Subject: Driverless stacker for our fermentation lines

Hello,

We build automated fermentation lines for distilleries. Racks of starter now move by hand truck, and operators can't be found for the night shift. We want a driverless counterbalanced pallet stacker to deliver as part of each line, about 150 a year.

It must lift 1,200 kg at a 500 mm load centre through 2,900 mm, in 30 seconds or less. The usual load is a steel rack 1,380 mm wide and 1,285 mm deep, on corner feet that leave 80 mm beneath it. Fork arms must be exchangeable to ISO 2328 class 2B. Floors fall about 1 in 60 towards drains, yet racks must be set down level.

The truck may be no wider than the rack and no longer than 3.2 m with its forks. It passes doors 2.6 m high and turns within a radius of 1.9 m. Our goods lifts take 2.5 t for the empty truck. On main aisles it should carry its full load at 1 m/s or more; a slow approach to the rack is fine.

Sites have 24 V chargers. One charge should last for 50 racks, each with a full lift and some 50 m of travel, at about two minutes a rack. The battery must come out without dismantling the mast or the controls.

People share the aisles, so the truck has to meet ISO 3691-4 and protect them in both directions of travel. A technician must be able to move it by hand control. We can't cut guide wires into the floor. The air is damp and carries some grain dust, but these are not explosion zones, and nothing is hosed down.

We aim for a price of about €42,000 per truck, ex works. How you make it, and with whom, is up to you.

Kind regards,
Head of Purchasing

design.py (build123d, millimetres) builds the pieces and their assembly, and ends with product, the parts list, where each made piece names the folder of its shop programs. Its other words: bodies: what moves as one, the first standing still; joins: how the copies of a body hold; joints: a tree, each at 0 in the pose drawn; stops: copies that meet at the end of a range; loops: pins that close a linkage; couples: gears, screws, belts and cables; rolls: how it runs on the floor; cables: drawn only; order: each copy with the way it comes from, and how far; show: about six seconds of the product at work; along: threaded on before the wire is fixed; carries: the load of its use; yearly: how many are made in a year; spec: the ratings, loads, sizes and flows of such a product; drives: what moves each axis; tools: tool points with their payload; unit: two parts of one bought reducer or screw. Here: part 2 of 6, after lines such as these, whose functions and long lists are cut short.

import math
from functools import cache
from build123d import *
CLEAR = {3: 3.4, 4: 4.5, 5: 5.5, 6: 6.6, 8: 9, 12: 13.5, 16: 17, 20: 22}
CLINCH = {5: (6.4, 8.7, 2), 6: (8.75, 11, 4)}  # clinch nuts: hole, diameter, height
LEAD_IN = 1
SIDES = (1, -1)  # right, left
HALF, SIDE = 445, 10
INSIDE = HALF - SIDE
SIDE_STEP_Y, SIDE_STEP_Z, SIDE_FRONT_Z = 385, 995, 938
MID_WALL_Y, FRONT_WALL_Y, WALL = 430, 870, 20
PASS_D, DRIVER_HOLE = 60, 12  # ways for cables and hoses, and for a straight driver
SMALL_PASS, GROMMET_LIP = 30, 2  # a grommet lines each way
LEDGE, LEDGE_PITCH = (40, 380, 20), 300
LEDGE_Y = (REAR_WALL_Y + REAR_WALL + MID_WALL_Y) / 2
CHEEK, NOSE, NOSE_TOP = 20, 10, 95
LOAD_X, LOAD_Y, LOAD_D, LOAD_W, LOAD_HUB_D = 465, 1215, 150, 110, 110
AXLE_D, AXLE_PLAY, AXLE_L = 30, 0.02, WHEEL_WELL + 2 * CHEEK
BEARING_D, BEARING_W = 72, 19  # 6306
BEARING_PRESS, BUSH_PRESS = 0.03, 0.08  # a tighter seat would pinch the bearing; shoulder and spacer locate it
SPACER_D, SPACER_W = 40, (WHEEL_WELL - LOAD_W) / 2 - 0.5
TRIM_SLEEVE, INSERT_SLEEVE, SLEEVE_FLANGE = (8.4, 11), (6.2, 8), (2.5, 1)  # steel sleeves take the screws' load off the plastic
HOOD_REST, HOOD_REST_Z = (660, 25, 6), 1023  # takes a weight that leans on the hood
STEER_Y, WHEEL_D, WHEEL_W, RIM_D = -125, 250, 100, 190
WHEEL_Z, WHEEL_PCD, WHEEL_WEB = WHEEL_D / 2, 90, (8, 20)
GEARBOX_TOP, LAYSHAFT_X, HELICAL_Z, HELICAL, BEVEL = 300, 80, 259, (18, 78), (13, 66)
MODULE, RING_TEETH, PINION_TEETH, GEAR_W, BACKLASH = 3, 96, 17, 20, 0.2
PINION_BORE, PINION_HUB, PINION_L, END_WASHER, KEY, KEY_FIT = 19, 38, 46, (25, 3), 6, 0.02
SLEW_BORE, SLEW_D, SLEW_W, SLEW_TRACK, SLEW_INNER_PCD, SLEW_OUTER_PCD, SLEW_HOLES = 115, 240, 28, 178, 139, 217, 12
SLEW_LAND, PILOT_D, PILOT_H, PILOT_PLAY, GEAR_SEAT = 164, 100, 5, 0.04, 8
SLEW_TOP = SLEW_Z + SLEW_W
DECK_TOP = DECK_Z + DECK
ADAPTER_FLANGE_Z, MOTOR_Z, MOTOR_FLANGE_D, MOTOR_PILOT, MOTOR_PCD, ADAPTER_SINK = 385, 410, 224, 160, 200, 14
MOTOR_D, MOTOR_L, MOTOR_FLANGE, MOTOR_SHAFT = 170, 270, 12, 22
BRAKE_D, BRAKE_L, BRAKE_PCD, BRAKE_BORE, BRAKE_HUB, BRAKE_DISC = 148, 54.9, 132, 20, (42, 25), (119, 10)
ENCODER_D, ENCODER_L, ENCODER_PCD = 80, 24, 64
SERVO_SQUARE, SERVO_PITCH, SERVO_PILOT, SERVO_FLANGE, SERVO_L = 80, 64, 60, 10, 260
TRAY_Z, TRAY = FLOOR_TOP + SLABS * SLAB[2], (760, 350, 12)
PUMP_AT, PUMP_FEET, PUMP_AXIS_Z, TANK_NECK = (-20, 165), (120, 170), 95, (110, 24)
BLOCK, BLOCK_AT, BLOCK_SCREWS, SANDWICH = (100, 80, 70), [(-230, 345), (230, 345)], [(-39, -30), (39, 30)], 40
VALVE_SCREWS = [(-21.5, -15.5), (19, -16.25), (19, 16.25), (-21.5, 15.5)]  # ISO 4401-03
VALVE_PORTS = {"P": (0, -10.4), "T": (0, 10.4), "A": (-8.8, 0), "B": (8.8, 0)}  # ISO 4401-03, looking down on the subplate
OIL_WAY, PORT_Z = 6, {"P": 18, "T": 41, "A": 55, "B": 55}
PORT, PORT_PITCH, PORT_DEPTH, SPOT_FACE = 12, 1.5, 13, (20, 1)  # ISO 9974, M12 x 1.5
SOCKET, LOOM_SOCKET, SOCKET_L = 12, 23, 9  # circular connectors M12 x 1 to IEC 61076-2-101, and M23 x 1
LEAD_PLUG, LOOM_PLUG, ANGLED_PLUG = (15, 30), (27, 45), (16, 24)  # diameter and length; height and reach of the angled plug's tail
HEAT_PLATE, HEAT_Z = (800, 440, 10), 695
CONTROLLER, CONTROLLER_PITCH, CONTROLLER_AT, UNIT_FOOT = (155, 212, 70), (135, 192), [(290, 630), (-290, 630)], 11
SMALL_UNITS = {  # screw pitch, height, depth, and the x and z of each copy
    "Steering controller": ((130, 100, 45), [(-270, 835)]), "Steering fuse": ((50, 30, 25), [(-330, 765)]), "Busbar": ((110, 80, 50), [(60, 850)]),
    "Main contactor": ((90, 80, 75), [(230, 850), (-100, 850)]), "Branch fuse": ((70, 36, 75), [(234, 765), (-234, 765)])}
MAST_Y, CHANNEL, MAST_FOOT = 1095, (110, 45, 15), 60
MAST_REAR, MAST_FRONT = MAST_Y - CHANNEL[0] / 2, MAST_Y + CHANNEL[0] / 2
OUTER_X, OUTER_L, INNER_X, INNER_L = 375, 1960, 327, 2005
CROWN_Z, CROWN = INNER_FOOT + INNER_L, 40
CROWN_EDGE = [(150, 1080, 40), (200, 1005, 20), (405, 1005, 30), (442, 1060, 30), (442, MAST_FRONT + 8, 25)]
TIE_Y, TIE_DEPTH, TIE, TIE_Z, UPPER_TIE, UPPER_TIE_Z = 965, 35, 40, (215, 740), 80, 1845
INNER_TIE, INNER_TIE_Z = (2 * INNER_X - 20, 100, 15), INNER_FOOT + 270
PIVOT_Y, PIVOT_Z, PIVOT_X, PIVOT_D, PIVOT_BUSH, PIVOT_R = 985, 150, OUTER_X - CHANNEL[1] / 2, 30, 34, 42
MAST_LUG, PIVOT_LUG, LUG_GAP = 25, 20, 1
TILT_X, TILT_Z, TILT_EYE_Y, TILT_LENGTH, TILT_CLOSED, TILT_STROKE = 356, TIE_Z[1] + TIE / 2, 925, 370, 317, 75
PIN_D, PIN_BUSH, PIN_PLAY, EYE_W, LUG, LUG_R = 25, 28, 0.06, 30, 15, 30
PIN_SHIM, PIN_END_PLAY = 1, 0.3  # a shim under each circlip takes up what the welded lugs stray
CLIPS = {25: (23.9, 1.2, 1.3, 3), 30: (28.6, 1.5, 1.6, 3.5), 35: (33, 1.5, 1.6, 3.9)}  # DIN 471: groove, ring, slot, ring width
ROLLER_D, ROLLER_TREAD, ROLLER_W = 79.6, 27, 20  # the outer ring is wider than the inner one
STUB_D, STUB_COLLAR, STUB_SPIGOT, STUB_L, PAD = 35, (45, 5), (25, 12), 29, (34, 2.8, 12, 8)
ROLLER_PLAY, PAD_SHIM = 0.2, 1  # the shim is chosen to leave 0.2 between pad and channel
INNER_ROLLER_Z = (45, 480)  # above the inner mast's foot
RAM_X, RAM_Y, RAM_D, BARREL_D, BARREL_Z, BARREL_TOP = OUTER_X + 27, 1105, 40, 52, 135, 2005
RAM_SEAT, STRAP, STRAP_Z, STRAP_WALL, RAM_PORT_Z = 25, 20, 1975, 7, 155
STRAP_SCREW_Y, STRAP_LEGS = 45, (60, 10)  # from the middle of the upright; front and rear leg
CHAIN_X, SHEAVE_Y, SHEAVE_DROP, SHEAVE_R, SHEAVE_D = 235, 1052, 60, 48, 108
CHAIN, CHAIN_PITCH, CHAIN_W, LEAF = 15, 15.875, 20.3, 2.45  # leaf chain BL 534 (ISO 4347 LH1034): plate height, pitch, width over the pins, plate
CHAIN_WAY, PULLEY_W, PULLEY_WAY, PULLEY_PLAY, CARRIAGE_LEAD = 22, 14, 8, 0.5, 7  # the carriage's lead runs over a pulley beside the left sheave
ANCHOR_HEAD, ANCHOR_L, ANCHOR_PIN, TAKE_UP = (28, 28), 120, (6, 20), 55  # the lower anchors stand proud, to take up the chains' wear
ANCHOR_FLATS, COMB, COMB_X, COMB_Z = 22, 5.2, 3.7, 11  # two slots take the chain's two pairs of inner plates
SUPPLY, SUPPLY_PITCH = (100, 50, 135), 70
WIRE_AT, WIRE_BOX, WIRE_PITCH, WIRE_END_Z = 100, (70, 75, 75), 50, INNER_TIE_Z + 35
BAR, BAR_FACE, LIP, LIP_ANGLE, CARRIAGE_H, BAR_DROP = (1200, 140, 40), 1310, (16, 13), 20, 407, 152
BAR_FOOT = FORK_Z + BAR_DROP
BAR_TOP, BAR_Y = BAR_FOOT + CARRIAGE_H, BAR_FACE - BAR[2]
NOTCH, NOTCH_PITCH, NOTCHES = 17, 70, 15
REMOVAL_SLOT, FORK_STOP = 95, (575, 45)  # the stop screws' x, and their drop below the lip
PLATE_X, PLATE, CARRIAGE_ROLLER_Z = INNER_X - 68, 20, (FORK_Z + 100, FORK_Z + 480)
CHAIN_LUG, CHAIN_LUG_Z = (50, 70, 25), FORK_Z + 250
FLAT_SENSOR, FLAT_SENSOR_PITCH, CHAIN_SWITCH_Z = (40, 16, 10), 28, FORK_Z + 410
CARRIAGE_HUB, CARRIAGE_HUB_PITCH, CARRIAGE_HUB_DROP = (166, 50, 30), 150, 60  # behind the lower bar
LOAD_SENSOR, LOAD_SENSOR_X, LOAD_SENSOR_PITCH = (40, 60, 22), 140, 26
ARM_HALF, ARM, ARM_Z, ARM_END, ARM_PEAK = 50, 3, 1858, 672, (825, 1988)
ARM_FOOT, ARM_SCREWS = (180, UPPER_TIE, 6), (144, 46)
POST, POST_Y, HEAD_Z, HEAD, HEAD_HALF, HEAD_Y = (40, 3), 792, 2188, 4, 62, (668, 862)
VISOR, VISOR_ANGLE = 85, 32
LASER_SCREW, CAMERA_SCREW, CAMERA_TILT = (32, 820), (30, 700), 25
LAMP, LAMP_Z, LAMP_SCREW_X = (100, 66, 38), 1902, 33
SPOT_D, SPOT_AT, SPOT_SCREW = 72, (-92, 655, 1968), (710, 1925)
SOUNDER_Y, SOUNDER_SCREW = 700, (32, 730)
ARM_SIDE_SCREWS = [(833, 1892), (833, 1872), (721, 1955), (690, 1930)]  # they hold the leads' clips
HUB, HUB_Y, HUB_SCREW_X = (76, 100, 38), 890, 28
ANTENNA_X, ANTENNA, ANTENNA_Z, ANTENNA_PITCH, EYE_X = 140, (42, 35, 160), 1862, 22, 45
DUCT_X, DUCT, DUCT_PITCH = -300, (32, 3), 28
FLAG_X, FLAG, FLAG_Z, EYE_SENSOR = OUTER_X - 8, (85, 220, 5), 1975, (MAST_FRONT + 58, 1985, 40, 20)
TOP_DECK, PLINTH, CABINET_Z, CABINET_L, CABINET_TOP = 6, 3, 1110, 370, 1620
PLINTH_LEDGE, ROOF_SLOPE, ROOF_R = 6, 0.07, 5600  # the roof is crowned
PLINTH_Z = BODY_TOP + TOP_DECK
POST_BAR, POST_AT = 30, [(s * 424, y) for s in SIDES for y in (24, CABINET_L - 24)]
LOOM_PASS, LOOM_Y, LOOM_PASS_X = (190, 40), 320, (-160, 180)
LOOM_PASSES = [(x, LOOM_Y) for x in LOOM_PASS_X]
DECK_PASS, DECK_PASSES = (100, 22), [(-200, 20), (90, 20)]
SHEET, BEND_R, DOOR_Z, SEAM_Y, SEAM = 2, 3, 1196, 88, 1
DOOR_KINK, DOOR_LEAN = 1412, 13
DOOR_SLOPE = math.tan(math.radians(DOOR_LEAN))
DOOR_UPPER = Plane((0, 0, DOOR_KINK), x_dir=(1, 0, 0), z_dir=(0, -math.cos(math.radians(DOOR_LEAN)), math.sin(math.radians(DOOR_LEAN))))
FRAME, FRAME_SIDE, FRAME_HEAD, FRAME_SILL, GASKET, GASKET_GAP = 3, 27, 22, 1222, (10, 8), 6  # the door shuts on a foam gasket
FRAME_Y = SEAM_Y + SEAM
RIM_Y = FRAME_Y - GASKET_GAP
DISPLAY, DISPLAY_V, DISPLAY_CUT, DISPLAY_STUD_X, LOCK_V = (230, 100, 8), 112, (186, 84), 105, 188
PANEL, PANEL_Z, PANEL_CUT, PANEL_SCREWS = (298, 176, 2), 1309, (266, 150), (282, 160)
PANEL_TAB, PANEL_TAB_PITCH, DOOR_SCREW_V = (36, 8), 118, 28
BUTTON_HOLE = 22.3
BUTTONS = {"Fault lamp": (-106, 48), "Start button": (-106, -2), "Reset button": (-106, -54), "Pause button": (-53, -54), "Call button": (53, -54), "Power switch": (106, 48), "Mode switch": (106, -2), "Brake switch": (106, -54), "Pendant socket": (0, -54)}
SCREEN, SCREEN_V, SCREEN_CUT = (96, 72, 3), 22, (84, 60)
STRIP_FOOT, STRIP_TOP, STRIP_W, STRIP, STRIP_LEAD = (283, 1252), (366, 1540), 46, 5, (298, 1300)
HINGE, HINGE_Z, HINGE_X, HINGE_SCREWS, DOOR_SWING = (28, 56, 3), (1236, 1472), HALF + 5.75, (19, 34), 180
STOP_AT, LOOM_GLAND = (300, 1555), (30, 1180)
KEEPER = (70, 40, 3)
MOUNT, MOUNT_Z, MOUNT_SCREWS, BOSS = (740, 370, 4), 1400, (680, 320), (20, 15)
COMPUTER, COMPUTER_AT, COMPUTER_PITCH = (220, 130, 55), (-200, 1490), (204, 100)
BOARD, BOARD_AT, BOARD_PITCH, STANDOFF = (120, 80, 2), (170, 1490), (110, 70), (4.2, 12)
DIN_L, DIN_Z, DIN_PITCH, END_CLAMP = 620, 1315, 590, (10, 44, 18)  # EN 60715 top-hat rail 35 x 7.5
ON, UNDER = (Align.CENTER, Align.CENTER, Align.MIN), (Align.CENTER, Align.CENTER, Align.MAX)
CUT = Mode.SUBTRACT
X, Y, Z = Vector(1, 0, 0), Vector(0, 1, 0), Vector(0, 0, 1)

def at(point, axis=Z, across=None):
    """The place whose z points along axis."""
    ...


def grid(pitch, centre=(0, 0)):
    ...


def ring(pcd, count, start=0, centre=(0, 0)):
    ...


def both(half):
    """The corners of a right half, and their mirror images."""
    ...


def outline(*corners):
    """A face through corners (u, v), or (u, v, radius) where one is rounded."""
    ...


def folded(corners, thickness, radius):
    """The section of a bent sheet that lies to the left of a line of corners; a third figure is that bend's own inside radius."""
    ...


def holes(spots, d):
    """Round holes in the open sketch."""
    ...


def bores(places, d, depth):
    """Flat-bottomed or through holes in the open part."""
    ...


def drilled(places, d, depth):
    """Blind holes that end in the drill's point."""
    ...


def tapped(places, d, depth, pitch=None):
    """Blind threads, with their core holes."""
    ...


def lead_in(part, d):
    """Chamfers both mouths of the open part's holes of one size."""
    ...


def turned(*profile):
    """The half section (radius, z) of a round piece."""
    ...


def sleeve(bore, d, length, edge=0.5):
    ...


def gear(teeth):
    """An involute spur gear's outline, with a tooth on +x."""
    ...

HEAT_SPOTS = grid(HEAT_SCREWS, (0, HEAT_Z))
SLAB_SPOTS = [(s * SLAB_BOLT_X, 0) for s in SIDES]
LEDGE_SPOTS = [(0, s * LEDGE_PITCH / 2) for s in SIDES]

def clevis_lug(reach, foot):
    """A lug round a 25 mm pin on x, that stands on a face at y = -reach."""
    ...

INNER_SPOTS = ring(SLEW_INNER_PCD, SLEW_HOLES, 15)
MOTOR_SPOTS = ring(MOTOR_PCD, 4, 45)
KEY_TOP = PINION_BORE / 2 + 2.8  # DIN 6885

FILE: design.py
def pinion_blank():
    bore, tip, hub = PINION_BORE / 2, MODULE * (PINION_TEETH / 2 + 1), PINION_HUB / 2
    return turned((bore, 0), (tip, 0), (tip, GEAR_W + 2), (hub, GEAR_W + 2), (hub, PINION_L - LEAD_IN), (hub - LEAD_IN, PINION_L), (bore + LEAD_IN, PINION_L), (bore, PINION_L - LEAD_IN))


def make_pinion():
    with BuildPart() as pinion:
        revolve(pinion_blank(), Axis.Z)
        extrude(gear(PINION_TEETH), PINION_L, dir=Z, mode=Mode.INTERSECT)
        Box(KEY_TOP, KEY, PINION_L, align=(Align.MIN, Align.CENTER, Align.MIN), mode=CUT)
    return pinion.part


def adapter_blank():
    bore, pilot, flange, top = PILOT_D / 2, (SLEW_BORE - PILOT_PLAY) / 2, ADAPTER_FLANGE_Z - SLEW_TOP, MOTOR_Z - SLEW_TOP
    return turned((bore, -PILOT_H), (pilot - LEAD_IN, -PILOT_H), (pilot, LEAD_IN - PILOT_H), (pilot, 0), (SLEW_LAND / 2, 0), (SLEW_LAND / 2, flange), (MOTOR_FLANGE_D / 2, flange),
                  (MOTOR_FLANGE_D / 2, top), (MOTOR_PILOT / 2 + LEAD_IN, top), (MOTOR_PILOT / 2, top - LEAD_IN), (MOTOR_PILOT / 2, top - ADAPTER_SINK), (bore, top - ADAPTER_SINK))


def make_motor_adapter():
    top = MOTOR_Z - SLEW_TOP
    with BuildPart() as adapter:
        revolve(adapter_blank(), Axis.Z)
        bores([at((*p, top)) for p in INNER_SPOTS], CLEAR[8], top)
        bores([at((*p, top)) for p in MOTOR_SPOTS], 8, top)
    return adapter.part


def make_wheel_axle():
    r, end, lock = (AXLE_D - AXLE_PLAY) / 2, AXLE_L / 2, (CHEEK - AXLE_L) / 2
    with BuildPart() as axle:
        revolve(turned((0, -end), (r - LEAD_IN, -end), (r, LEAD_IN - end), (r, lock - 4.5), (r - 2, lock - 4.5), (r - 2, lock + 4.5), (r, lock + 4.5), (r, end - LEAD_IN), (r - LEAD_IN, end), (0, end)), Axis.Z)
    return axle.part


def make_wheel_spacer():
    with BuildPart() as spacer:
        revolve(sleeve(AXLE_D + 0.5, SPACER_D, SPACER_W), Axis.Z)
    return spacer.part


def make_bearing_spacer():
    with BuildPart() as spacer:
        revolve(sleeve(AXLE_D + 0.5, SPACER_D, LOAD_W - 2 * BEARING_W), Axis.Z)
    return spacer.part


# ---------------------------------------------------------------- hydraulics and power

PUMP_SPOTS = grid(PUMP_FEET, (PUMP_AT[0], PUMP_AT[1] - LEDGE_Y))
BLOCK_SPOTS = [(x + u, y - LEDGE_Y + v) for x, y in BLOCK_AT for u, v in BLOCK_SCREWS]
CONTROLLER_SPOTS = [p for centre in CONTROLLER_AT for p in grid(CONTROLLER_PITCH, centre)]
UNIT_SPOTS = [(x + s * size[0] / 2, z) for size, spots in SMALL_UNITS.values() for x, z in spots for s in SIDES]
GALLERY_PORTS = [at((s * (BLOCK[0] / 2 - SPOT_FACE[1]), VALVE_PORTS[name][1], PORT_Z[name]), s * X) for s in SIDES for name in "PT"]
WORK_PORTS = [at((VALVE_PORTS[name][0], s * (BLOCK[1] / 2 - SPOT_FACE[1]), PORT_Z[name]), s * Y) for name, s in zip("AB", SIDES)]
RISERS = [(at((*p, BLOCK[2])), BLOCK[2] - PORT_Z[name]) for name, p in VALVE_PORTS.items()]
VALVE_HOLES = [at((*p, BLOCK[2])) for p in VALVE_SCREWS]


def make_pump_tray():
    with BuildPart() as plate:
        with BuildSketch():
            RectangleRounded(*TRAY[:2], 20)
            holes(SLAB_SPOTS, CLEAR[16])
            holes(PUMP_SPOTS + BLOCK_SPOTS, 8)
        extrude(amount=TRAY[2])
    return plate.part


def make_valve_block():
    """Subplate for one valve: pressure and tank run right through, so that it is piped from either end."""
    with BuildPart() as block:
        Box(*BLOCK, align=ON)
        bores([at((*p, BLOCK[2])) for p in BLOCK_SCREWS], CLEAR[8], BLOCK[2])
        bores([p * Pos(0, 0, SPOT_FACE[1]) for p in GALLERY_PORTS + WORK_PORTS], *SPOT_FACE)
        bores(GALLERY_PORTS[:2], OIL_WAY + 2, BLOCK[0])
        drilled(WORK_PORTS, OIL_WAY + 1, BLOCK[1] / 2 + 2)
        for place, depth in RISERS:
            drilled([place], OIL_WAY, depth)
        tapped(GALLERY_PORTS + WORK_PORTS, PORT, PORT_DEPTH, PORT_PITCH)
        tapped(VALVE_HOLES, 5, 11)
    return block.part


def make_heat_plate():
    with BuildPart() as plate:
        with BuildSketch(Plane.XZ):
            with Locations((0, HEAT_Z)):
                RectangleRounded(*HEAT_PLATE[:2], 10)
            holes(HEAT_SPOTS, CLEAR[8])
            holes(CONTROLLER_SPOTS + UNIT_SPOTS, 6)
        extrude(amount=-HEAT_PLATE[2])
    return plate.part


# ---------------------------------------------------------------- mast and carriage


def channel(length):
    """Hot-rolled mast channel along z, its back on y = 0."""
    depth, flange, wall = CHANNEL
    with BuildPart() as upright:
        with BuildSketch():
            add(outline(*both([(depth / 2, 0), (depth / 2, flange), (depth / 2 - wall, flange), (depth / 2 - wall, wall)])))
        extrude(amount=length)
    return upright.part


STUB_HOLES = [at((0, 0, z), -Y) for z in INNER_ROLLER_Z]


STRAP_HOLES = [at((s * STRAP_SCREW_Y, 0, STRAP_Z + STRAP / 2 - MAST_FOOT), -Y) for s in SIDES]


def make_outer_upright():
    with BuildPart() as upright:
        add(channel(OUTER_L))
        tapped(STRAP_HOLES, 6, 14)
    return upright.part


def make_inner_upright():
    with BuildPart() as upright:
        add(channel(INNER_L))
        bores(STUB_HOLES, STUB_SPIGOT[0], CHANNEL[2])
    return upright.part


def tie_edge(corner, lugs=()):
    arm = OUTER_X - CHANNEL[1]
    return both([(OUTER_X + 12, TIE_Y, corner), (OUTER_X + 12, MAST_REAR - 10), (OUTER_X, MAST_REAR), (arm, MAST_REAR), (arm, TIE_Y + TIE_DEPTH, 10), *lugs])


SUPPLY_HOLES = [at((s * SUPPLY_PITCH / 2, TIE_Y, TIE / 2), -Y) for s in SIDES]
WIRE_HOLES = [at((side * WIRE_AT + s * WIRE_PITCH / 2, TIE_Y, TIE / 2), -Y) for side in SIDES for s in SIDES]


def duct_hole(height):
    return at((DUCT_X, TIE_Y, height / 2), -Y)


def make_mast_tie():
    with BuildPart() as tie:
        with BuildSketch():
            add(outline(*tie_edge(5)))
        extrude(amount=TIE)
        bores(SUPPLY_HOLES, 8, TIE_DEPTH)
        tapped([duct_hole(TIE), *WIRE_HOLES], 6, 16)
    return tie.part


ANCHOR_Y = SHEAVE_Y - SHEAVE_R
ANCHOR_HOLES = [at((s * CHAIN_X, ANCHOR_Y, UPPER_TIE)) for s in SIDES]
ARM_HOLES = [at((x, TIE_Y, z), -Y) for x, z in grid(ARM_SCREWS, (0, UPPER_TIE / 2))]
ANTENNA_HOLES = [at((ANTENNA_X + s * ANTENNA_PITCH / 2, TIE_Y, ANTENNA_Z - UPPER_TIE_Z), -Y) for s in SIDES]
EYE_SEAT = 44  # the tie is deeper under the eye bolt's collar
EYE_HOLE = at((EYE_X, TIE_Y + EYE_SEAT / 2, UPPER_TIE))


def make_upper_tie():
    front, back = ANCHOR_Y + 18, TIE_Y + TIE_DEPTH
    with BuildPart() as tie:
        with BuildSketch():
            add(outline(*tie_edge(50, [(CHAIN_X + 45, back, 10), (CHAIN_X + 25, front, 10), (CHAIN_X - 25, front, 10), (CHAIN_X - 45, back, 10),
                                       (EYE_X + 45, back, 10), (EYE_X + 25, TIE_Y + EYE_SEAT, 10)])))
        extrude(amount=UPPER_TIE)
        bores(ANCHOR_HOLES, CLEAR[16], UPPER_TIE)
        tapped(ARM_HOLES, 8, 18)
        tapped(ANTENNA_HOLES, 5, 14)
        tapped([duct_hole(UPPER_TIE)], 6, 16)
        tapped([EYE_HOLE], 20, 35)
    return tie.part


def make_inner_tie():
    with BuildPart() as tie:
        with BuildSketch(Plane.XZ):
            RectangleRounded(*INNER_TIE[:2], 10)
        extrude(amount=INNER_TIE[2])
    return tie.part


RAM_SPOTS = [(s * RAM_X, RAM_Y) for s in SIDES]


def make_crossmember():
    with BuildPart() as crown:
        with BuildSketch():
            add(outline(*both(CROWN_EDGE)))
            holes(RAM_SPOTS, CLEAR[16])
        extrude(amount=CROWN)
    return crown.part


def make_mast_lug():
    reach = MAST_REAR - PIVOT_Y
    with BuildPart() as lug:
        with BuildSketch(Plane.YZ):
            add(outline((reach, -55), (reach, 55), (0, PIVOT_R), (-PIVOT_R, PIVOT_R, PIVOT_R - 2), (-PIVOT_R, -PIVOT_R, PIVOT_R - 2), (0, -PIVOT_R)))
            holes([(0, 0)], PIVOT_BUSH)
        extrude(amount=MAST_LUG / 2, both=True)
        lead_in(lug, PIVOT_BUSH)
    return lug.part


def make_tilt_lug():
    return clevis_lug(TIE_Y - TILT_EYE_Y, TIE / 2)


def make_sheave_lug():
    return clevis_lug(SHEAVE_DROP, 42)


def make_ram_seat():
    with BuildPart() as seat:
        with BuildSketch():
            add(outline((OUTER_X - RAM_X, -29), (27, -29, 20), (27, 29, 20), (OUTER_X - RAM_X, 29)))
            holes([(0, 0)], CLEAR[16])
        extrude(amount=RAM_SEAT)
    return seat.part


STRAP_SEATS = [at((leg, s * STRAP_SCREW_Y, 0), X) for leg, s in zip(STRAP_LEGS, SIDES)]


def make_ram_strap():
    """Screwed to the upright's back, so that a ram comes out sideways. It lies on x = 0, about the upright's middle."""
    (front, rear), end, ram = STRAP_LEGS, CHANNEL[0] / 2 - 3, (RAM_X - OUTER_X, RAM_Y - MAST_Y)
    slot, back = BARREL_D / 2 + 0.5, ram[1] - BARREL_D / 2 - STRAP_WALL
    with BuildPart() as strap:
        with BuildSketch():
            add(outline((0, -end), (rear, -end), (rear, back, 5), (front, back, BARREL_D / 2 + STRAP_WALL), (front, end), (0, end)))
            with Locations(ram):
                Circle(slot, mode=CUT)
                Rectangle(BARREL_D, 2 * slot, align=(Align.MAX, Align.CENTER), mode=CUT)
        extrude(amount=STRAP / 2, both=True)
        bores(STRAP_SEATS, CLEAR[6], front)
    return strap.part


def headed_pin(d, grip):
    """A pin along +z from under its head, with a circlip groove just past the grip."""
    r, head, (groove, _, slot, _) = (d - PIN_PLAY) / 2, d / 2 + 4, CLIPS[d]
    start, end = grip + PIN_SHIM + PIN_END_PLAY, grip + 7
    with BuildPart() as pin:
        revolve(turned((0, -5), (head - LEAD_IN, -5), (head, LEAD_IN - 5), (head, 0), (r, 0), (r, start), (groove / 2, start), (groove / 2, start + slot), (r, start + slot), (r, end - LEAD_IN), (r - LEAD_IN, end), (0, end)), Axis.Z)
    return pin.part


PIVOT_GRIP, CLEVIS_GRIP = MAST_LUG + 2 * (LUG_GAP + PIVOT_LUG), EYE_W + 2 * (LUG_GAP + LUG)


def make_pivot_pin():
    return headed_pin(PIVOT_D, PIVOT_GRIP)


def make_clevis_pin():
    return headed_pin(PIN_D, CLEVIS_GRIP)


PULLEY_ROOM = PULLEY_W + 2 * PULLEY_PLAY


def make_pulley_pin():
    return headed_pin(PIN_D, CLEVIS_GRIP + PULLEY_ROOM)


STUB_CLIP_Z = STUB_COLLAR[1] + ROLLER_W + ROLLER_PLAY


def make_roller_stub():
    spigot, collar, r, (groove, _, slot, _) = (STUB_SPIGOT[0] - 0.2) / 2, STUB_COLLAR[0] / 2, (STUB_D - AXLE_PLAY) / 2, CLIPS[STUB_D]
    with BuildPart() as stub:
        revolve(turned((0, -STUB_SPIGOT[1]), (spigot - LEAD_IN, -STUB_SPIGOT[1]), (spigot, LEAD_IN - STUB_SPIGOT[1]), (spigot, 0), (collar, 0), (collar, STUB_COLLAR[1]), (r, STUB_COLLAR[1]), (r, STUB_CLIP_Z),
                       (groove / 2, STUB_CLIP_Z), (groove / 2, STUB_CLIP_Z + slot), (r, STUB_CLIP_Z + slot), (r, STUB_L - 0.5), (r - 0.5, STUB_L), (0, STUB_L)), Axis.Z)
        drilled([at((0, 0, STUB_L))], PAD[2], PAD[3] + 2)
    return stub.part


def make_roller_pad():
    """In the mast, the channel's web keeps it in its stub."""
    r, stem = PAD[0] / 2, (PAD[2] + 0.1) / 2
    with BuildPart() as pad:
        revolve(turned((0, -PAD[3]), (stem - LEAD_IN, -PAD[3]), (stem, LEAD_IN - PAD[3]), (stem, 0), (r, 0), (r, PAD[1] - LEAD_IN), (r - LEAD_IN, PAD[1]), (0, PAD[1])), Axis.Z)
    return pad.part


def make_sheave():
    bore, root, rim, end, way = PIN_BUSH / 2, SHEAVE_R - CHAIN / 2, SHEAVE_D / 2, EYE_W / 2, CHAIN_WAY / 2
    half = [(bore, end - LEAD_IN), (bore + LEAD_IN, end), (rim - LEAD_IN, end), (rim, end - LEAD_IN), (rim, way), (root, way)]
    with BuildPart() as sheave:
        revolve(turned(*half, *((r, -z) for r, z in half[::-1])), Axis.Z)
    return sheave.part


def make_lead_pulley():
    bore, root, rim, end, way = (PIN_D + 0.1) / 2, SHEAVE_R - CARRIAGE_LEAD / 2, SHEAVE_D / 2, PULLEY_W / 2, PULLEY_WAY / 2
    half = [(bore, end - LEAD_IN), (bore + LEAD_IN, end), (rim - LEAD_IN, end), (rim, end - LEAD_IN), (rim, way), (root, way)]
    with BuildPart() as pulley:
        revolve(turned(*half, *((r, -z) for r, z in half[::-1])), Axis.Z)
    return pulley.part


def anchor_blank():
    r, head, top = 8, ANCHOR_HEAD[0] / 2, ANCHOR_HEAD[1]
    return turned((0, -ANCHOR_L), (r - 1.5, -ANCHOR_L), (r, 1.5 - ANCHOR_L), (r, 0), (head, 0), (head, top - LEAD_IN), (head - LEAD_IN, top), (0, top))


ANCHOR_CROSS = at((ANCHOR_FLATS / 2, 0, ANCHOR_PIN[1]), X)


def make_chain_anchor():
    wide, high = ANCHOR_HEAD
    with BuildPart() as anchor:
        revolve(anchor_blank(), Axis.Z)
        with Locations(*((s * COMB_X, 0, COMB_Z) for s in SIDES)):
            Box(COMB, wide, high, align=ON, mode=CUT)
        with Locations(*((s * (ANCHOR_FLATS + wide) / 2, 0, COMB_Z) for s in SIDES)):
            Box(wide, wide, high, align=ON, mode=CUT)
        bores([ANCHOR_CROSS], ANCHOR_PIN[0], ANCHOR_FLATS)
    return anchor.part


LIP_ROOT = LIP[0] + LIP[1] * math.tan(math.radians(LIP_ANGLE))
BAR_SECTION = [(0, 0), (-LIP[0], 0), (-LIP_ROOT, -LIP[1]), (-BAR[2], -LIP[1]), (-BAR[2], -BAR[1]), (0, -BAR[1])]
FORK_STOP_HOLES = [at((s * FORK_STOP[0], 0, -FORK_STOP[1]), Y) for s in SIDES]
# The lower bar is drawn lip up, as the upper one, and is turned over.
CARRIAGE_HUB_HOLES = [at((s * CARRIAGE_HUB_PITCH / 2, -BAR[2], CARRIAGE_HUB_DROP - BAR[1]), -Y) for s in SIDES]
LOAD_SENSOR_HOLES = [at((s * LOAD_SENSOR_PITCH / 2 - LOAD_SENSOR_X, -BAR[2], LOAD_SENSOR[1] / 3 - BAR[1]), -Y) for s in SIDES]


def fork_bar(notch, count):
    """A fork bar in one piece, its face on y = 0 and its notched lip at z = 0."""
    with BuildPart() as bar:
        extrude(Plane.YZ * outline(*BAR_SECTION), BAR[0] / 2, both=True)
        with GridLocations(NOTCH_PITCH, 1, count, 1):
            Box(notch, 2 * BAR[2], LIP[1], align=UNDER, mode=CUT)
    return bar.part


def make_carriage_bar():
    with BuildPart() as bar:
        add(fork_bar(NOTCH, NOTCHES))
        tapped(FORK_STOP_HOLES, 12, 24)
    return bar.part


def make_lower_bar():
    with BuildPart() as bar:
        add(fork_bar(REMOVAL_SLOT, 1))
        tapped(CARRIAGE_HUB_HOLES + LOAD_SENSOR_HOLES, 4, 12)
    return bar.part


ROLLER_SPOTS = [(MAST_Y, z) for z in CARRIAGE_ROLLER_Z]
CHAIN_SWITCH_SPOTS = [(SHEAVE_Y + SHEAVE_R + s * FLAT_SENSOR_PITCH / 2, CHAIN_SWITCH_Z) for s in SIDES]


def make_roller_plate():
    low, high, rear = CARRIAGE_ROLLER_Z[0] - 35, CARRIAGE_ROLLER_Z[1] + 30, MAST_Y - 45
    with BuildPart() as plate:
        with BuildSketch(Plane.YZ):
            add(outline((rear, low, 30), (MAST_FRONT + 10, low, 40), (BAR_Y, BAR_FOOT + 25), (BAR_Y, BAR_TOP - 25), (BAR_Y - 50, BAR_TOP - 25, 20), (MAST_FRONT + 20, high, 20), (rear, high, 30)))
            holes(ROLLER_SPOTS, STUB_SPIGOT[0])
            holes(CHAIN_SWITCH_SPOTS, 4)
        extrude(amount=PLATE)
    return plate.part


CHAIN_LUG_HOLE = (CHAIN_X - PLATE_X, 0)


def make_chain_lug():
    with BuildPart() as lug:
        with BuildSketch():
            add(outline((0, -CHAIN_LUG[1] / 2), (0, CHAIN_LUG[1] / 2), (-CHAIN_LUG[0], CHAIN_LUG[1] / 2, 20), (-CHAIN_LUG[0], -CHAIN_LUG[1] / 2, 20)))
            holes([CHAIN_LUG_HOLE], CLEAR[16])
        extrude(amount=CHAIN_LUG[2])
    return lug.part


# ---------------------------------------------------------------- sensor arm

ARM_ROOT = TIE_Y - ARM_FOOT[2]
LAMP_SPOTS = [(s * LAMP_SCREW_X, LAMP_Z) for s in SIDES]
SOUNDER_SPOTS = both([SOUNDER_SCREW])
ARM_SIDE_HOLES = [at((ARM_HALF, *p), X) for p in ARM_SIDE_SCREWS]
HUB_SPOTS = [(s * HUB_SCREW_X, HUB_Y) for s in SIDES]
ARM_END_TOP = LAMP_Z + LAMP[1] / 2 + 10


def make_arm_foot():
    with BuildPart() as plate:
        with BuildSketch(Plane.XZ):
            RectangleRounded(*ARM_FOOT[:2], 6)
            holes(grid(ARM_SCREWS), CLEAR[8])
            holes([(x, z - UPPER_TIE_Z - UPPER_TIE / 2) for x, z in LAMP_SPOTS], DRIVER_HOLE)
        extrude(amount=ARM_FOOT[2])
    return plate.part


def arm_flank(foot):
    return outline((ARM_END, foot), (ARM_ROOT, foot), (ARM_ROOT, UPPER_TIE_Z + UPPER_TIE - 5), (*ARM_PEAK, 40), (ARM_END + 60, ARM_PEAK[1] - 10, 40), (ARM_END, ARM_END_TOP))


def make_arm_channel():
    """Floor and right side; the channel is too deep for the brake, so its left side is welded on."""
    with BuildPart() as arm:
        section = folded([(ARM - ARM_HALF, ARM_Z), (ARM_HALF, ARM_Z), (ARM_HALF, ARM_PEAK[1])], ARM, ARM)
        extrude(Plane.XZ.offset(-ARM_END) * section, ARM_ROOT - ARM_END, dir=Y)
        extrude(Plane.YZ * arm_flank(0), HALF, both=True, mode=Mode.INTERSECT)
        bores([at((*p, ARM_Z + ARM)) for p in SOUNDER_SPOTS + HUB_SPOTS], CLEAR[5], ARM)
        bores([at((0, y, ARM_Z + ARM)) for y in (SOUNDER_Y + 35, HUB_Y)], 30, ARM)  # cable ways
        bores([at((*p, ARM_Z + ARM)) for p in both([LASER_SCREW])], DRIVER_HOLE, ARM)
        bores(ARM_SIDE_HOLES, 5, ARM)
    return arm.part


def make_arm_side():
    with BuildPart() as side:
        with BuildSketch(Plane.YZ):
            add(arm_flank(ARM_Z))
            holes([SPOT_SCREW], CLINCH[6][0])
        extrude(amount=ARM)
    return side.part


def make_arm_end():
    with BuildPart() as plate:
        with BuildSketch(Plane.XZ):
            add(outline(*both([(ARM_HALF, ARM_Z, 6), (ARM_HALF, ARM_END_TOP, 3)])))
            holes(LAMP_SPOTS, CLEAR[5])
            holes([(0, LAMP_Z)], 16)
        extrude(amount=ARM)
    return plate.part


def make_arm_post():
    with BuildPart() as post:
        with BuildSketch():
            RectangleRounded(POST[0], POST[0], 2 * POST[1])
            RectangleRounded(POST[0] - 2 * POST[1], POST[0] - 2 * POST[1], POST[1], mode=CUT)
        extrude(amount=HEAD_Z - ARM_Z - ARM)
    return post.part


HEAD_SPOTS = both([LASER_SCREW, CAMERA_SCREW])


def make_head_plate():
    drop = math.radians(VISOR_ANGLE)
    with BuildPart() as plate:
        section = folded([(-HEAD_HALF, 0), (HEAD_HALF, 0), (HEAD_HALF + VISOR * math.cos(drop), -VISOR * math.sin(drop))], HEAD, HEAD)
        extrude(Plane.XZ.offset(-HEAD_Y[0]) * section, HEAD_Y[1] - HEAD_Y[0], dir=Y)
        with Locations((HEAD_HALF - 8, POST_Y - 50, 0)):
            Box(2 * VISOR, 2 * VISOR, 2 * VISOR, align=(Align.MIN, Align.MAX, Align.CENTER), mode=CUT)
        bores([at((*p, HEAD)) for p in HEAD_SPOTS], CLEAR[5], HEAD)
        bores([at((*p, HEAD)) for p in SOUNDER_SPOTS], DRIVER_HOLE, HEAD)
        bores([at((0, POST_Y, HEAD))], 10, HEAD)  # vents the post
    return plate.part


DUCT_SCREW_Z = (TIE_Z[1] + TIE / 2, UPPER_TIE_Z + UPPER_TIE / 2)


def make_cable_rail():
    low, high = DUCT_SCREW_Z
    with BuildPart() as rail:
        with BuildSketch(Plane.XZ), Locations((0, (low + high) / 2)):
            RectangleRounded(DUCT[0], high - low + DUCT[0], 4)
            holes([(0, s * (high - low) / 2) for s in SIDES], CLEAR[6])
            with GridLocations(1, DUCT_PITCH, 1, int((high - low) / DUCT_PITCH) - 2):
                SlotOverall(20, 12, mode=CUT)
        extrude(amount=DUCT[1])
    return rail.part


EYE_SENSOR_SPOTS = [(EYE_SENSOR[0], EYE_SENSOR[1] + s * EYE_SENSOR[2] / 2) for s in SIDES]


def make_sensor_flag():
    with BuildPart() as plate:
        with BuildSketch(Plane.YZ):
            low, high, upright = FLAG_Z - FLAG[1] / 2, FLAG_Z + FLAG[1] / 2, MAST_FOOT + OUTER_L
            add(outline((MAST_FRONT, low), (MAST_FRONT + FLAG[0], low, 6), (MAST_FRONT + FLAG[0], high, 6), (MAST_FRONT + 14, high, 6), (MAST_FRONT + 14, upright + 10, 6), (MAST_FRONT, upright - 4)))
            holes(EYE_SENSOR_SPOTS, 4)
        extrude(amount=FLAG[2])
    return plate.part


# ---------------------------------------------------------------- plinth and cabinet

DECK_SCREW_SPOTS = [(s * (INSIDE - LEDGE[0] / 2), LEDGE_Y + y) for s in SIDES for _, y in LEDGE_SPOTS]
PLINTH_H = CABINET_Z - PLINTH_Z - PLINTH
POST_HOLE = at((0, 0, PLINTH_H))
BOSS_SPOTS = grid(MOUNT_SCREWS, (0, MOUNT_Z))


def hinge_spots(way):
    return [(SEAM_Y + way * HINGE_SCREWS[0], z + s * HINGE_SCREWS[1] / 2) for z in HINGE_Z for s in SIDES]


def make_top_deck():
    with BuildPart() as plate:
        with BuildSketch():
            add(outline(*both([(HALF, 0, 2 * PLINTH), (HALF, SIDE_STEP_Y - 7), (INSIDE - 1, SIDE_STEP_Y - 7), (INSIDE - 1, MID_WALL_Y + WALL, 4)])))
            holes(DECK_SCREW_SPOTS, CLEAR[8])
            with Locations(*LOOM_PASSES):
                SlotOverall(*LOOM_PASS, mode=CUT)
            with Locations(*DECK_PASSES):
                SlotOverall(*DECK_PASS, mode=CUT)
        extrude(amount=TOP_DECK)
    return plate.part


def make_plinth_wall():
    with BuildPart() as wall:
        extrude(folded([(-HALF, CABINET_L), (-HALF, 0), (HALF, 0), (HALF, CABINET_L)], PLINTH, PLINTH), PLINTH_H, dir=Z)
    return wall.part


def make_plinth_front():
    with BuildPart() as plate:
        with BuildSketch(Plane.XZ):
            Rectangle(2 * (HALF - PLINTH), PLINTH_H, align=(Align.CENTER, Align.MIN))
        extrude(amount=PLINTH)
    return plate.part


def make_plinth_cap():
    """It stands a little proud of the plinth, as a ledge round the cabinet's foot."""
    with BuildPart() as cap:
        with BuildSketch():
            with Locations((0, CABINET_L / 2)):
                RectangleRounded(2 * (HALF + PLINTH_LEDGE), CABINET_L + 2 * PLINTH_LEDGE, 2 * PLINTH_LEDGE)
                RectangleRounded(2 * (INSIDE - LEDGE[0]), CABINET_L - 40, 10, mode=CUT)
            holes(POST_AT, CLEAR[8])
            holes([p for p in DECK_SCREW_SPOTS if p[1] < CABINET_L], DRIVER_HOLE)
        extrude(amount=PLINTH)
    return cap.part


def make_hood_rest():
    with BuildPart() as bar:
        with BuildSketch():
            add(outline(*both([(HOOD_REST[0] / 2, -HOOD_REST[1], 10), (HOOD_REST[0] / 2, 0)])))
        extrude(amount=HOOD_REST[2])
    return bar.part


def make_plinth_post():
    with BuildPart() as post:
        Box(POST_BAR, POST_BAR, PLINTH_H, align=ON)
        tapped([POST_HOLE], 8, 22)
    return post.part


ROOF_PEAK = CABINET_TOP + HALF * ROOF_SLOPE  # where the roof's two flanks would meet
ROOF_TOP = ROOF_PEAK - ROOF_R * (math.hypot(1, ROOF_SLOPE) - 1)
ROOF_LINE = [(HALF, CABINET_Z), (HALF, CABINET_TOP), (0, ROOF_PEAK, ROOF_R - SHEET), (-HALF, CABINET_TOP), (-HALF, CABINET_Z)]


def cabinet_section(side, head, foot, corner=BEND_R, foot_corner=0):
    """A face that keeps its distances from the cabinet's sides and roof."""
    drop = head * math.hypot(1, ROOF_SLOPE)
    return outline(*both([(HALF - side, foot, foot_corner), (HALF - side, CABINET_TOP + side * ROOF_SLOPE - drop, corner), (0, ROOF_PEAK - drop, ROOF_R - head)]))


def door_opening(grow=0):
    return cabinet_section(FRAME_SIDE - grow, FRAME_HEAD - grow, FRAME_SILL - grow, 10 + grow, 10 + grow)


def make_cabinet_shell():
    with BuildPart() as shell:
        extrude(Plane.XZ * folded(ROOF_LINE, SHEET, BEND_R), CABINET_L, dir=Y)
        with BuildSketch(Plane.YZ):  # room for the door
            add(outline((-1, DOOR_Z - SEAM), (FRAME_Y, DOOR_Z - SEAM, 2), (FRAME_Y, ROOF_PEAK), (-1, ROOF_PEAK)))
        extrude(amount=HALF, both=True, mode=CUT)
        bores([at((s * HALF, *STOP_AT), s * X) for s in SIDES], BUTTON_HOLE, SHEET)
        bores([at((HALF, *p), X) for p in hinge_spots(1)], CLINCH[5][0], SHEET)
    return shell.part

def make_cabinet_tray():
    """Floor, front wall and the band under the door."""
    with BuildPart() as tray:
        section = folded([(0, DOOR_Z - SEAM), (0, CABINET_Z), (CABINET_L, CABINET_Z), (CABINET_L, ROOF_PEAK)], SHEET, BEND_R)
        extrude(Plane.YZ * section, HALF - SHEET, both=True)
        extrude(Plane.XZ * cabinet_section(SHEET, SHEET, PLINTH_Z), 2 * CABINET_L, both=True, mode=Mode.INTERSECT)
        bores([at((*p, CABINET_Z + SHEET)) for p in POST_AT], CLEAR[8], SHEET)
        with BuildSketch(Plane.XY.offset(CABINET_Z)), Locations(*LOOM_PASSES):
            SlotOverall(*LOOM_PASS)
        extrude(amount=SHEET, mode=CUT)
        bores([at((LOOM_GLAND[0], CABINET_L, LOOM_GLAND[1]), Y)], BUTTON_HOLE, SHEET)
    return tray.part


def make_door_frame():
    """It stiffens the shell's open edge, where the hinges hang, and gives the gasket its land."""
    with BuildPart() as frame:
        with BuildSketch(Plane.XZ):
            add(cabinet_section(SHEET, SHEET, CABINET_Z + SHEET))
            add(door_opening(), mode=CUT)
        extrude(amount=-FRAME)
    return frame.part


def make_weld_boss():
    with BuildPart() as boss:
        revolve(sleeve(6, *BOSS), Axis.Z)
    return boss.part


def make_lock_keeper():
    with BuildPart() as keeper:
        with BuildSketch():
            add(outline(*both([(KEEPER[0] / 2, -KEEPER[1], 6), (KEEPER[0] / 2, 0)])))
        extrude(amount=KEEPER[2])
    return keeper.part


def on_door(z):
    """The y of the door's leaning face at a height."""
    return (z - DOOR_KINK) * DOOR_SLOPE


def door_edge():
    return [(0, DOOR_Z + SEAM), (0, DOOR_KINK), (on_door(CABINET_TOP), CABINET_TOP), (SEAM_Y - SEAM, CABINET_TOP)]


PANEL_SPOTS = grid(PANEL_SCREWS)


def make_door():
    rise = DOOR_UPPER.y_dir.Z
    eaves, peak = ((z - DOOR_KINK) / rise for z in (CABINET_TOP, ROOF_PEAK))
    with BuildPart() as door:
        extrude(Plane.YZ * folded([(on_door(ROOF_PEAK), ROOF_PEAK), *door_edge()[1::-1]], SHEET, BEND_R), HALF - SHEET, both=True)
        extrude(DOOR_UPPER * outline(*both([(HALF, -HALF), (HALF, eaves), (0, peak, ROOF_R * rise)])), HALF, both=True, mode=Mode.INTERSECT)
        with BuildSketch(Plane.XZ):
            with Locations((0, PANEL_Z)):
                RectangleRounded(*PANEL_CUT, 6)
            with Locations(*grid(PANEL_SCREWS, (0, PANEL_Z))):
                Circle(CLEAR[4] / 2)
            with Locations(*both([STRIP_LEAD])):
                Circle(6)
        extrude(amount=-SHEET, mode=CUT)
        with BuildSketch(DOOR_UPPER):
            with Locations((0, DISPLAY_V)):
                RectangleRounded(*DISPLAY_CUT, 3)
            with Locations(*both([(DISPLAY_STUD_X, DISPLAY_V), (0, DOOR_SCREW_V)])):
                Circle(CLEAR[4] / 2)
            with Locations((0, LOCK_V)):
                Circle(9.7)
        extrude(amount=-SHEET, mode=CUT)
    return door.part


def make_door_top():
    """It follows the roof, from the door's face to the seam."""
    inside, clear = HALF - SHEET * (1 + ROOF_SLOPE), SHEET / DOOR_UPPER.y_dir.Z + 0.1
    with BuildPart() as top:
        extrude(Plane.XZ * folded(ROOF_LINE[1:-1], SHEET, BEND_R), SEAM_Y - SEAM, dir=Y)
        with BuildSketch():
            add(outline(*both([(inside, SEAM_Y), (inside, on_door(CABINET_TOP + SHEET * ROOF_SLOPE) + clear), (0, on_door(ROOF_PEAK) + clear, round(ROOF_R / DOOR_SLOPE, -2))])))
        extrude(amount=ROOF_PEAK, mode=Mode.INTERSECT)
    return top.part


def make_door_rim():
    """It closes the door's foot, stiffens its cheeks and carries the gasket."""
    with BuildPart() as rim:
        extrude(Plane.YZ * folded([(SHEET, DOOR_Z + SEAM), (RIM_Y, DOOR_Z + SEAM), (RIM_Y, ROOF_PEAK)], SHEET, BEND_R), HALF - SHEET, both=True)
        extrude(Plane.XZ * cabinet_section(SHEET, SHEET, CABINET_Z), CABINET_L, both=True, mode=Mode.INTERSECT)
        extrude(Plane.XZ * door_opening(), CABINET_L, both=True, mode=CUT)
    return rim.part


def make_door_gasket():
    with BuildPart() as gasket:
        with BuildSketch(Plane.XZ):
            add(door_opening(3 + GASKET[0]))
            add(door_opening(3), mode=CUT)
        extrude(amount=-GASKET[1])
    return gasket.part


def door_cheek(hinged):
    low, kink, brow, back = door_edge()
    with BuildPart() as cheek:
        with BuildSketch(Plane.YZ):
            add(outline(low, (*kink, BEND_R + SHEET), (*brow, BEND_R + SHEET), back, (back[0], low[1], 2)))
            if hinged:
                holes(hinge_spots(-1), CLINCH[5][0])
        extrude(amount=SHEET)
    return cheek.part


def make_hinge_cheek():
    return door_cheek(True)


def make_door_cheek():
    return door_cheek(False)


def make_button_panel():
    with BuildPart() as panel:
        with BuildSketch():
            RectangleRounded(*PANEL[:2], 6)
            with Locations((0, PANEL[1] / 2)), GridLocations(PANEL_TAB_PITCH, 1, 3, 1):
                RectangleRounded(PANEL_TAB[0], 2 * PANEL_TAB[1], 3)
            holes(PANEL_SPOTS, CLEAR[4])
            holes(BUTTONS.values(), BUTTON_HOLE)
            with Locations((0, SCREEN_V)):
                RectangleRounded(*SCREEN_CUT, 2, mode=CUT)
        extrude(amount=PANEL[2])
    return panel.part


COMPUTER_SPOTS, BOARD_SPOTS = grid(COMPUTER_PITCH, COMPUTER_AT), grid(BOARD_PITCH, BOARD_AT)
DIN_SPOTS = [(s * DIN_PITCH / 2, DIN_Z) for s in SIDES]


def make_mounting_plate():
    with BuildPart() as plate:
        with BuildSketch(Plane.XZ):
            with Locations((0, MOUNT_Z)):
                RectangleRounded(*MOUNT[:2], 6)
            holes(BOSS_SPOTS, CLEAR[6])
            holes(COMPUTER_SPOTS + DIN_SPOTS, 4)
            holes(BOARD_SPOTS, STANDOFF[0])
        extrude(amount=-MOUNT[2])
    return plate.part


def make_driver_board():
    with BuildPart() as board:
        with BuildSketch():
            Rectangle(*BOARD[:2])
            holes(grid(BOARD_PITCH), 3.2)
        extrude(amount=BOARD[2])
    return board.part


# ---------------------------------------------------------------- standard parts

CAP_HEAD = {3: (5.5, 2.5), 4: (7, 3), 5: (8.5, 4), 6: (10, 5), 8: (13, 6), 12: (18, 10), 16: (24, 14)}  # ISO 4762: head, key
BUTTON_HEAD = {3: (5.7, 1.65), 4: (7.6, 2.2), 5: (9.5, 2.75), 6: (10.5, 3.3), 8: (14, 4.4)}  # ISO 7380: head, height
NUT = {4: (7, 3.2), 8: (13, 6.8), 16: (24, 14.8)}  # ISO 4032: across flats, height
BOLT_HEAD = {8: (13, 5.3), 12: (18, 7.5), 16: (24, 10)}  # ISO 4017


def hexagon(across, z=0):
    with BuildSketch(Plane.XY.offset(z)) as flats:
        RegularPolygon(across / 2, 6, major_radius=False)
    return flats.sketch


@cache
def make_fastener(standard, d, length=0):
    with BuildPart() as part:
        if standard == "ISO4032":
            extrude(hexagon(NUT[d][0]), NUT[d][1])
            bores([at((0, 0, NUT[d][1]))], d, NUT[d][1])
        else:
            Cylinder(d / 2, length, align=UNDER)
        if standard == "ISO4762":
            Cylinder(CAP_HEAD[d][0] / 2, d, align=ON)
            extrude(hexagon(CAP_HEAD[d][1], d), -0.55 * d, mode=CUT)
        elif standard == "ISO7380":
            head, height = BUTTON_HEAD[d]
            revolve(turned((0, 0), (head / 2, 0), (head / 2, 0.2 * height), (0.4 * head, 0.68 * height), (0.24 * head, height), (0, height)), Axis.Z)
            extrude(hexagon(CAP_HEAD[d][1] * 0.7, height), -0.6 * height, mode=CUT)
        elif standard == "ISO10642":
            Cone(d / 2, 1.12 * d, 0.62 * d, align=UNDER)
            extrude(hexagon(5), -d / 2, mode=CUT)
        elif standard == "ISO4017":
            extrude(hexagon(BOLT_HEAD[d][0]), BOLT_HEAD[d][1])
        elif standard == "ISO4026":
            extrude(hexagon(d / 2), -d / 2, mode=CUT)
    return part.part


def make_tube(bore, d, length):
    """Washers, bushes, sleeves and bearing rings."""
    with BuildPart() as tube:
        Cylinder(d / 2, length, align=ON)
        Cylinder(bore / 2, length, align=ON, mode=CUT)
    return tube.part


def make_round(*profile):
    with BuildPart() as part:
        revolve(turned(*profile), Axis.Z)
    return part.part


def make_flanged_sleeve(bore, d, length):
    rim, top = d / 2 + SLEEVE_FLANGE[0], length + SLEEVE_FLANGE[1]
    return make_round((bore / 2, 0), (d / 2 - 0.1, 0), (d / 2 - 0.1, length), (rim, length), (rim, top), (bore / 2, top))


def make_clinch_nut(d):
    hole, wide, high = CLINCH[d]
    return make_round((d / 2, -0.9), (hole / 2, -0.9), (hole / 2, 0), (wide / 2, 0), (wide / 2, high), (d / 2, high))


def make_circlip(shaft):
    groove, thick, _, wide = CLIPS[shaft]
    with BuildPart() as clip:
        with BuildSketch():
            Circle(groove / 2 + wide)
            Circle(groove / 2, mode=CUT)
            Rectangle(4, shaft, align=(Align.CENTER, Align.MAX), mode=CUT)
        extrude(amount=thick)
    return clip.part


def make_bearing_ring(inner):
    """Ball bearing 6306; the balls are drawn as a ridge on the inner ring."""
    r, middle = (AXLE_D + BEARING_D) / 4 + (-0.05 if inner else 0.05), BEARING_W / 2
    rest = (AXLE_D if inner else BEARING_D) / 2
    return make_round((r - 3, 0), (r - 3, middle - 6), (r + 3, middle), (r - 3, middle + 6), (r - 3, BEARING_W), (rest, BEARING_W), (rest, 0))


def roller_track(gap):
    """The balls are drawn as a ridge on the inner ring."""
    r, middle = (STUB_D + ROLLER_D) / 4 - 3 + gap, ROLLER_W / 2
    return [(r, middle - 6), (r + 5, middle), (r, middle + 6)]


def make_roller_race():
    track = roller_track(-0.05)
    return make_round((STUB_D / 2, 0, 1), (track[0][0], 0), *track, (track[0][0], ROLLER_W), (STUB_D / 2, ROLLER_W, 1))


def make_mast_roller():
    track, low = roller_track(0.05), -2
    return make_round((track[0][0], low), *track, (track[0][0], low + ROLLER_TREAD), (ROLLER_D / 2, low + ROLLER_TREAD, 1.5), (ROLLER_D / 2, low, 1.5))


ANCHOR_PIN_L, SPLIT_PIN = 28, 1.6
SPLIT_HOLE = at((0, -ANCHOR_PIN[0] / 2, 3.2 - ANCHOR_PIN_L), -Y, X)


def make_anchor_pin():
    r = (ANCHOR_PIN[0] - PIN_PLAY) / 2
    with BuildPart() as pin:  # ISO 2341 B
        revolve(turned((0, -ANCHOR_PIN_L), (r - 0.6, -ANCHOR_PIN_L), (r, 1.5 - ANCHOR_PIN_L), (r, 0), (5, 0), (5, 1.5), (4.5, 2), (0, 2)), Axis.Z)
        bores([SPLIT_HOLE], SPLIT_PIN, ANCHOR_PIN[0])
    return pin.part


def make_split_pin():
    through = ANCHOR_PIN[0] + 0.3
    with BuildPart() as pin:  # ISO 1234, its legs bent apart
        with BuildSketch(Plane.XZ):
            add(outline(*both([(0, -through - 1), (4, -through - 3), (4.3, -through - 2.4), (0.5, -through), (0.5, 0.5)])))
            with Locations((0, 1.4)):
                Circle(1.4)
                Circle(0.7, mode=CUT)
        extrude(amount=0.5, both=True)
    return pin.part


def make_lead_plug(thread, size):
    """A keyed plug, screwed on to its socket at z = 0."""
    r, long = size[0] / 2, size[1]
    return make_round((thread / 2, 0), (r, 0), (r, 0.7 * long), (0.7 * r, long), (0, long), (0, SOCKET_L + 1), (thread / 2, SOCKET_L + 1))


def make_angled_plug():
    high, reach = ANGLED_PLUG
    with BuildPart() as plug:
        Cylinder(LEAD_PLUG[0] / 2, high + 8, align=ON)
        with Locations(at((0, 0, high), X)):
            Cylinder(5.5, reach, align=ON)
        bores([at((0, 0, 0), -Z)], SOCKET, SOCKET_L + 1)
    return plug.part


def make_grommet(size, wall, lining):
    """Lines a round or long hole in a wall that lies from z = 0 to wall."""
    def plan(grow, z):
        with BuildSketch(Plane.XY.offset(z)) as shape:
            Circle(size[1] / 2 + grow) if size[0] == size[1] else SlotOverall(size[0] + 2 * grow, size[1] + 2 * grow)
        return shape.sketch
    with BuildPart() as grommet:
        extrude(plan(0, 0), wall)
        for z in (-GROMMET_LIP, wall):
            extrude(plan(GROMMET_LIP, z), GROMMET_LIP)
        extrude(plan(-lining, -GROMMET_LIP), wall + 2 * GROMMET_LIP, mode=CUT)
    return grommet.part


def make_key(wide=KEY):
    with BuildPart() as key:  # DIN 6885 A, standing along z
        with BuildSketch(Plane.YZ):
            SlotOverall(KEY_L, wide, rotation=90)
        extrude(amount=KEY)
    return key.part


EYE_THREAD = 30


def make_eye_bolt():
    with BuildPart() as bolt:  # DIN 580 M20
        revolve(turned((0, -EYE_THREAD), (10, -EYE_THREAD), (10, 0), (20, 0), (20, 6), (4.5, 14), (0, 14)), Axis.Z)
        with Locations(at((0, 0, 35), Y)):
            Torus(28, 8)
    return bolt.part


def case(size, corner=4, edge=0):
    """A unit's housing, standing on z = 0."""
    with BuildPart() as box:
        with BuildSketch():
            RectangleRounded(*size[:2], corner)
        extrude(amount=size[2])
        if edge:
            fillet(box.edges().group_by(Axis.Z)[-1], edge)
    return box.part


# ---------------------------------------------------------------- bought drive parts

CROWN_X = LAYSHAFT_X + BEVEL[0] + 1
HELICAL_W, GEAR_CASE_Z, GEAR_CASE_X, GEAR_CASE_R = 18, WHEEL_D + 4, (WHEEL_W / 2 + 5, 135), 76
HELICAL_R = [LAYSHAFT_X * n / sum(HELICAL) - 0.1 for n in HELICAL]
HUB_D, HUB_PILOT, OUTPUT_D, LAYSHAFT_D = 124, 60, 40, 24
INPUT_TOP, SHAFT_FOOT, MOTOR_KEY_Z = 350, 312, 331
GEARBOX_SPOTS = [at((*p, GEARBOX_TOP)) for p in INNER_SPOTS]
WHEEL_SPOTS = ring(WHEEL_PCD, 5)
WHEEL_AXIS = at((0, 0, WHEEL_Z), X)
BRAKE_Z = MOTOR_Z + MOTOR_L
BRAKE_SPOTS, ENCODER_SPOTS = ring(BRAKE_PCD, 3, 30), ring(ENCODER_PCD, 2)
PINION_Z = GEARBOX_TOP - 1
KEY_L, KEY_SEAT, AIR_GAP = 25, 3.5, 0.3
BRAKE_KEY_Z = BRAKE_Z + AIR_GAP + KEY_L / 2
BRAKE_SOCKETS, ENCODER_SOCKETS, SERVO_SOCKETS = [at((-40, -40, BRAKE_L))], [at((s * 12, -22, ENCODER_L)) for s in SIDES], [at((0, 0, SERVO_L))]
SHAFT_END = at((0, 0, PINION_Z + 0.5 - DECK_TOP), -Z)  # short of the pinion's face, so that the end washer clamps it


def make_gearbox_housing():
    inner, outer = GEAR_CASE_X
    with BuildPart() as housing:
        with BuildSketch(Plane.XY.offset(GEAR_CASE_Z)):
            Circle(SLEW_LAND / 2)
            with Locations((LAYSHAFT_X, 0)):
                Circle(HELICAL_R[1] + 8)
        extrude(amount=GEARBOX_TOP - GEAR_CASE_Z)
        with BuildSketch(Plane.YZ.offset(inner)):
            with Locations((0, WHEEL_Z)):
                Circle(GEAR_CASE_R)
                Rectangle(90, GEAR_CASE_Z - WHEEL_Z, align=(Align.CENTER, Align.MIN))
        extrude(amount=outer - inner)
        with Locations((0, 0, GEARBOX_TOP)):
            Cylinder((PILOT_D - PILOT_PLAY) / 2, PILOT_H, align=ON)
        bores([at((0, 0, GEARBOX_TOP + PILOT_H))], 40, GEARBOX_TOP + PILOT_H - HELICAL_Z + 0.1)
        bores([at((LAYSHAFT_X, 0, HELICAL_Z + HELICAL_W + 1))], 2 * HELICAL_R[1] + 4, HELICAL_W + 2)
        bores([at((LAYSHAFT_X, 0, HELICAL_Z))], LAYSHAFT_D + 0.1, HELICAL_Z - WHEEL_Z)
        bores([WHEEL_AXIS * Pos(0, 0, outer - 20)], 2 * BEVEL[1] + 6, outer - 20 - (LAYSHAFT_X - BEVEL[0] - 2))
        bores([WHEEL_AXIS * Pos(0, 0, outer - 6)], OUTPUT_D + 0.1, outer - inner)
        bores(GEARBOX_SPOTS, 8, 18)
    return housing.part


def make_gearbox_input():
    with BuildPart() as pinion:
        revolve(turned((0, HELICAL_Z), (HELICAL_R[0], HELICAL_Z), (HELICAL_R[0], HELICAL_Z + HELICAL_W + 2), (19.95, HELICAL_Z + HELICAL_W + 2), (19.95, INPUT_TOP),
                       (MOTOR_SHAFT / 2, INPUT_TOP), (MOTOR_SHAFT / 2, SHAFT_FOOT), (0, SHAFT_FOOT)), Axis.Z)
        with Locations((0, 0, SHAFT_FOOT)):
            Box(MOTOR_SHAFT / 2 + 2.8, KEY, INPUT_TOP, align=(Align.MIN, Align.CENTER, Align.MIN), mode=CUT)
    return pinion.part


def make_gearbox_layshaft():
    mesh, r = WHEEL_Z + BEVEL[1], LAYSHAFT_D / 2
    return make_round((0, mesh - 22), (9, mesh - 22), (BEVEL[0], mesh - 2), (r, mesh), (r, HELICAL_Z), (HELICAL_R[1], HELICAL_Z), (HELICAL_R[1], HELICAL_Z + HELICAL_W), (0, HELICAL_Z + HELICAL_W))


def make_gearbox_output():
    r, hub = OUTPUT_D / 2, WHEEL_W / 2
    with BuildPart() as shaft:
        revolve(turned((0, WHEEL_WEB[0]), (HUB_PILOT / 2, WHEEL_WEB[0]), (HUB_PILOT / 2, WHEEL_WEB[1]), (HUB_D / 2, WHEEL_WEB[1]), (HUB_D / 2, hub - 6), (r + 8, hub + 4), (r, hub + 4), (r, CROWN_X),
                       (BEVEL[1] - 22, CROWN_X - 4), (BEVEL[1], CROWN_X - 0.5), (BEVEL[1], CROWN_X + 12), (r, CROWN_X + 20), (r, GEAR_CASE_X[1] - 7), (0, GEAR_CASE_X[1] - 7)), Axis.Z)
        bores([at((*p, WHEEL_WEB[1]), -Z) for p in WHEEL_SPOTS], 12, 22)
    return shaft.part


def make_drive_rim():
    r, w = RIM_D / 2, WHEEL_W / 2
    with BuildPart() as rim:
        revolve(turned((r - 12, -w), (r, -w), (r, w), (r - 12, w), (r - 14, WHEEL_WEB[1]), (HUB_PILOT / 2 + 0.05, WHEEL_WEB[1]), (HUB_PILOT / 2 + 0.05, WHEEL_WEB[0]), (r - 16, WHEEL_WEB[0], 6)), Axis.Z)
        bores([at((*p, WHEEL_WEB[1])) for p in WHEEL_SPOTS], CLEAR[12], WHEEL_WEB[1] - WHEEL_WEB[0])
    return rim.part


def make_wheel_hub():
    seat, bore, rim, end = (BEARING_D - BEARING_PRESS) / 2, BEARING_D / 2 - 5, LOAD_HUB_D / 2, LOAD_W / 2
    half = [(bore, end - BEARING_W), (seat, end - BEARING_W), (seat, end - LEAD_IN), (seat + LEAD_IN, end), (rim - LEAD_IN, end), (rim, end - LEAD_IN)]
    with BuildPart() as hub:
        revolve(turned(*half, *((r, -z) for r, z in half[::-1])), Axis.Z)
    return hub.part


def make_tyre(bore, d, width):
    return make_round((bore / 2, -width / 2), (d / 2, 3 - width / 2, 8), (d / 2, width / 2 - 3, 8), (bore / 2, width / 2))


def slew_track(gap):
    r, middle = SLEW_TRACK / 2 + gap, SLEW_W / 2
    return [(r, 0), (r, middle - 8), (r + 8, middle), (r, middle + 8), (r, SLEW_W)]
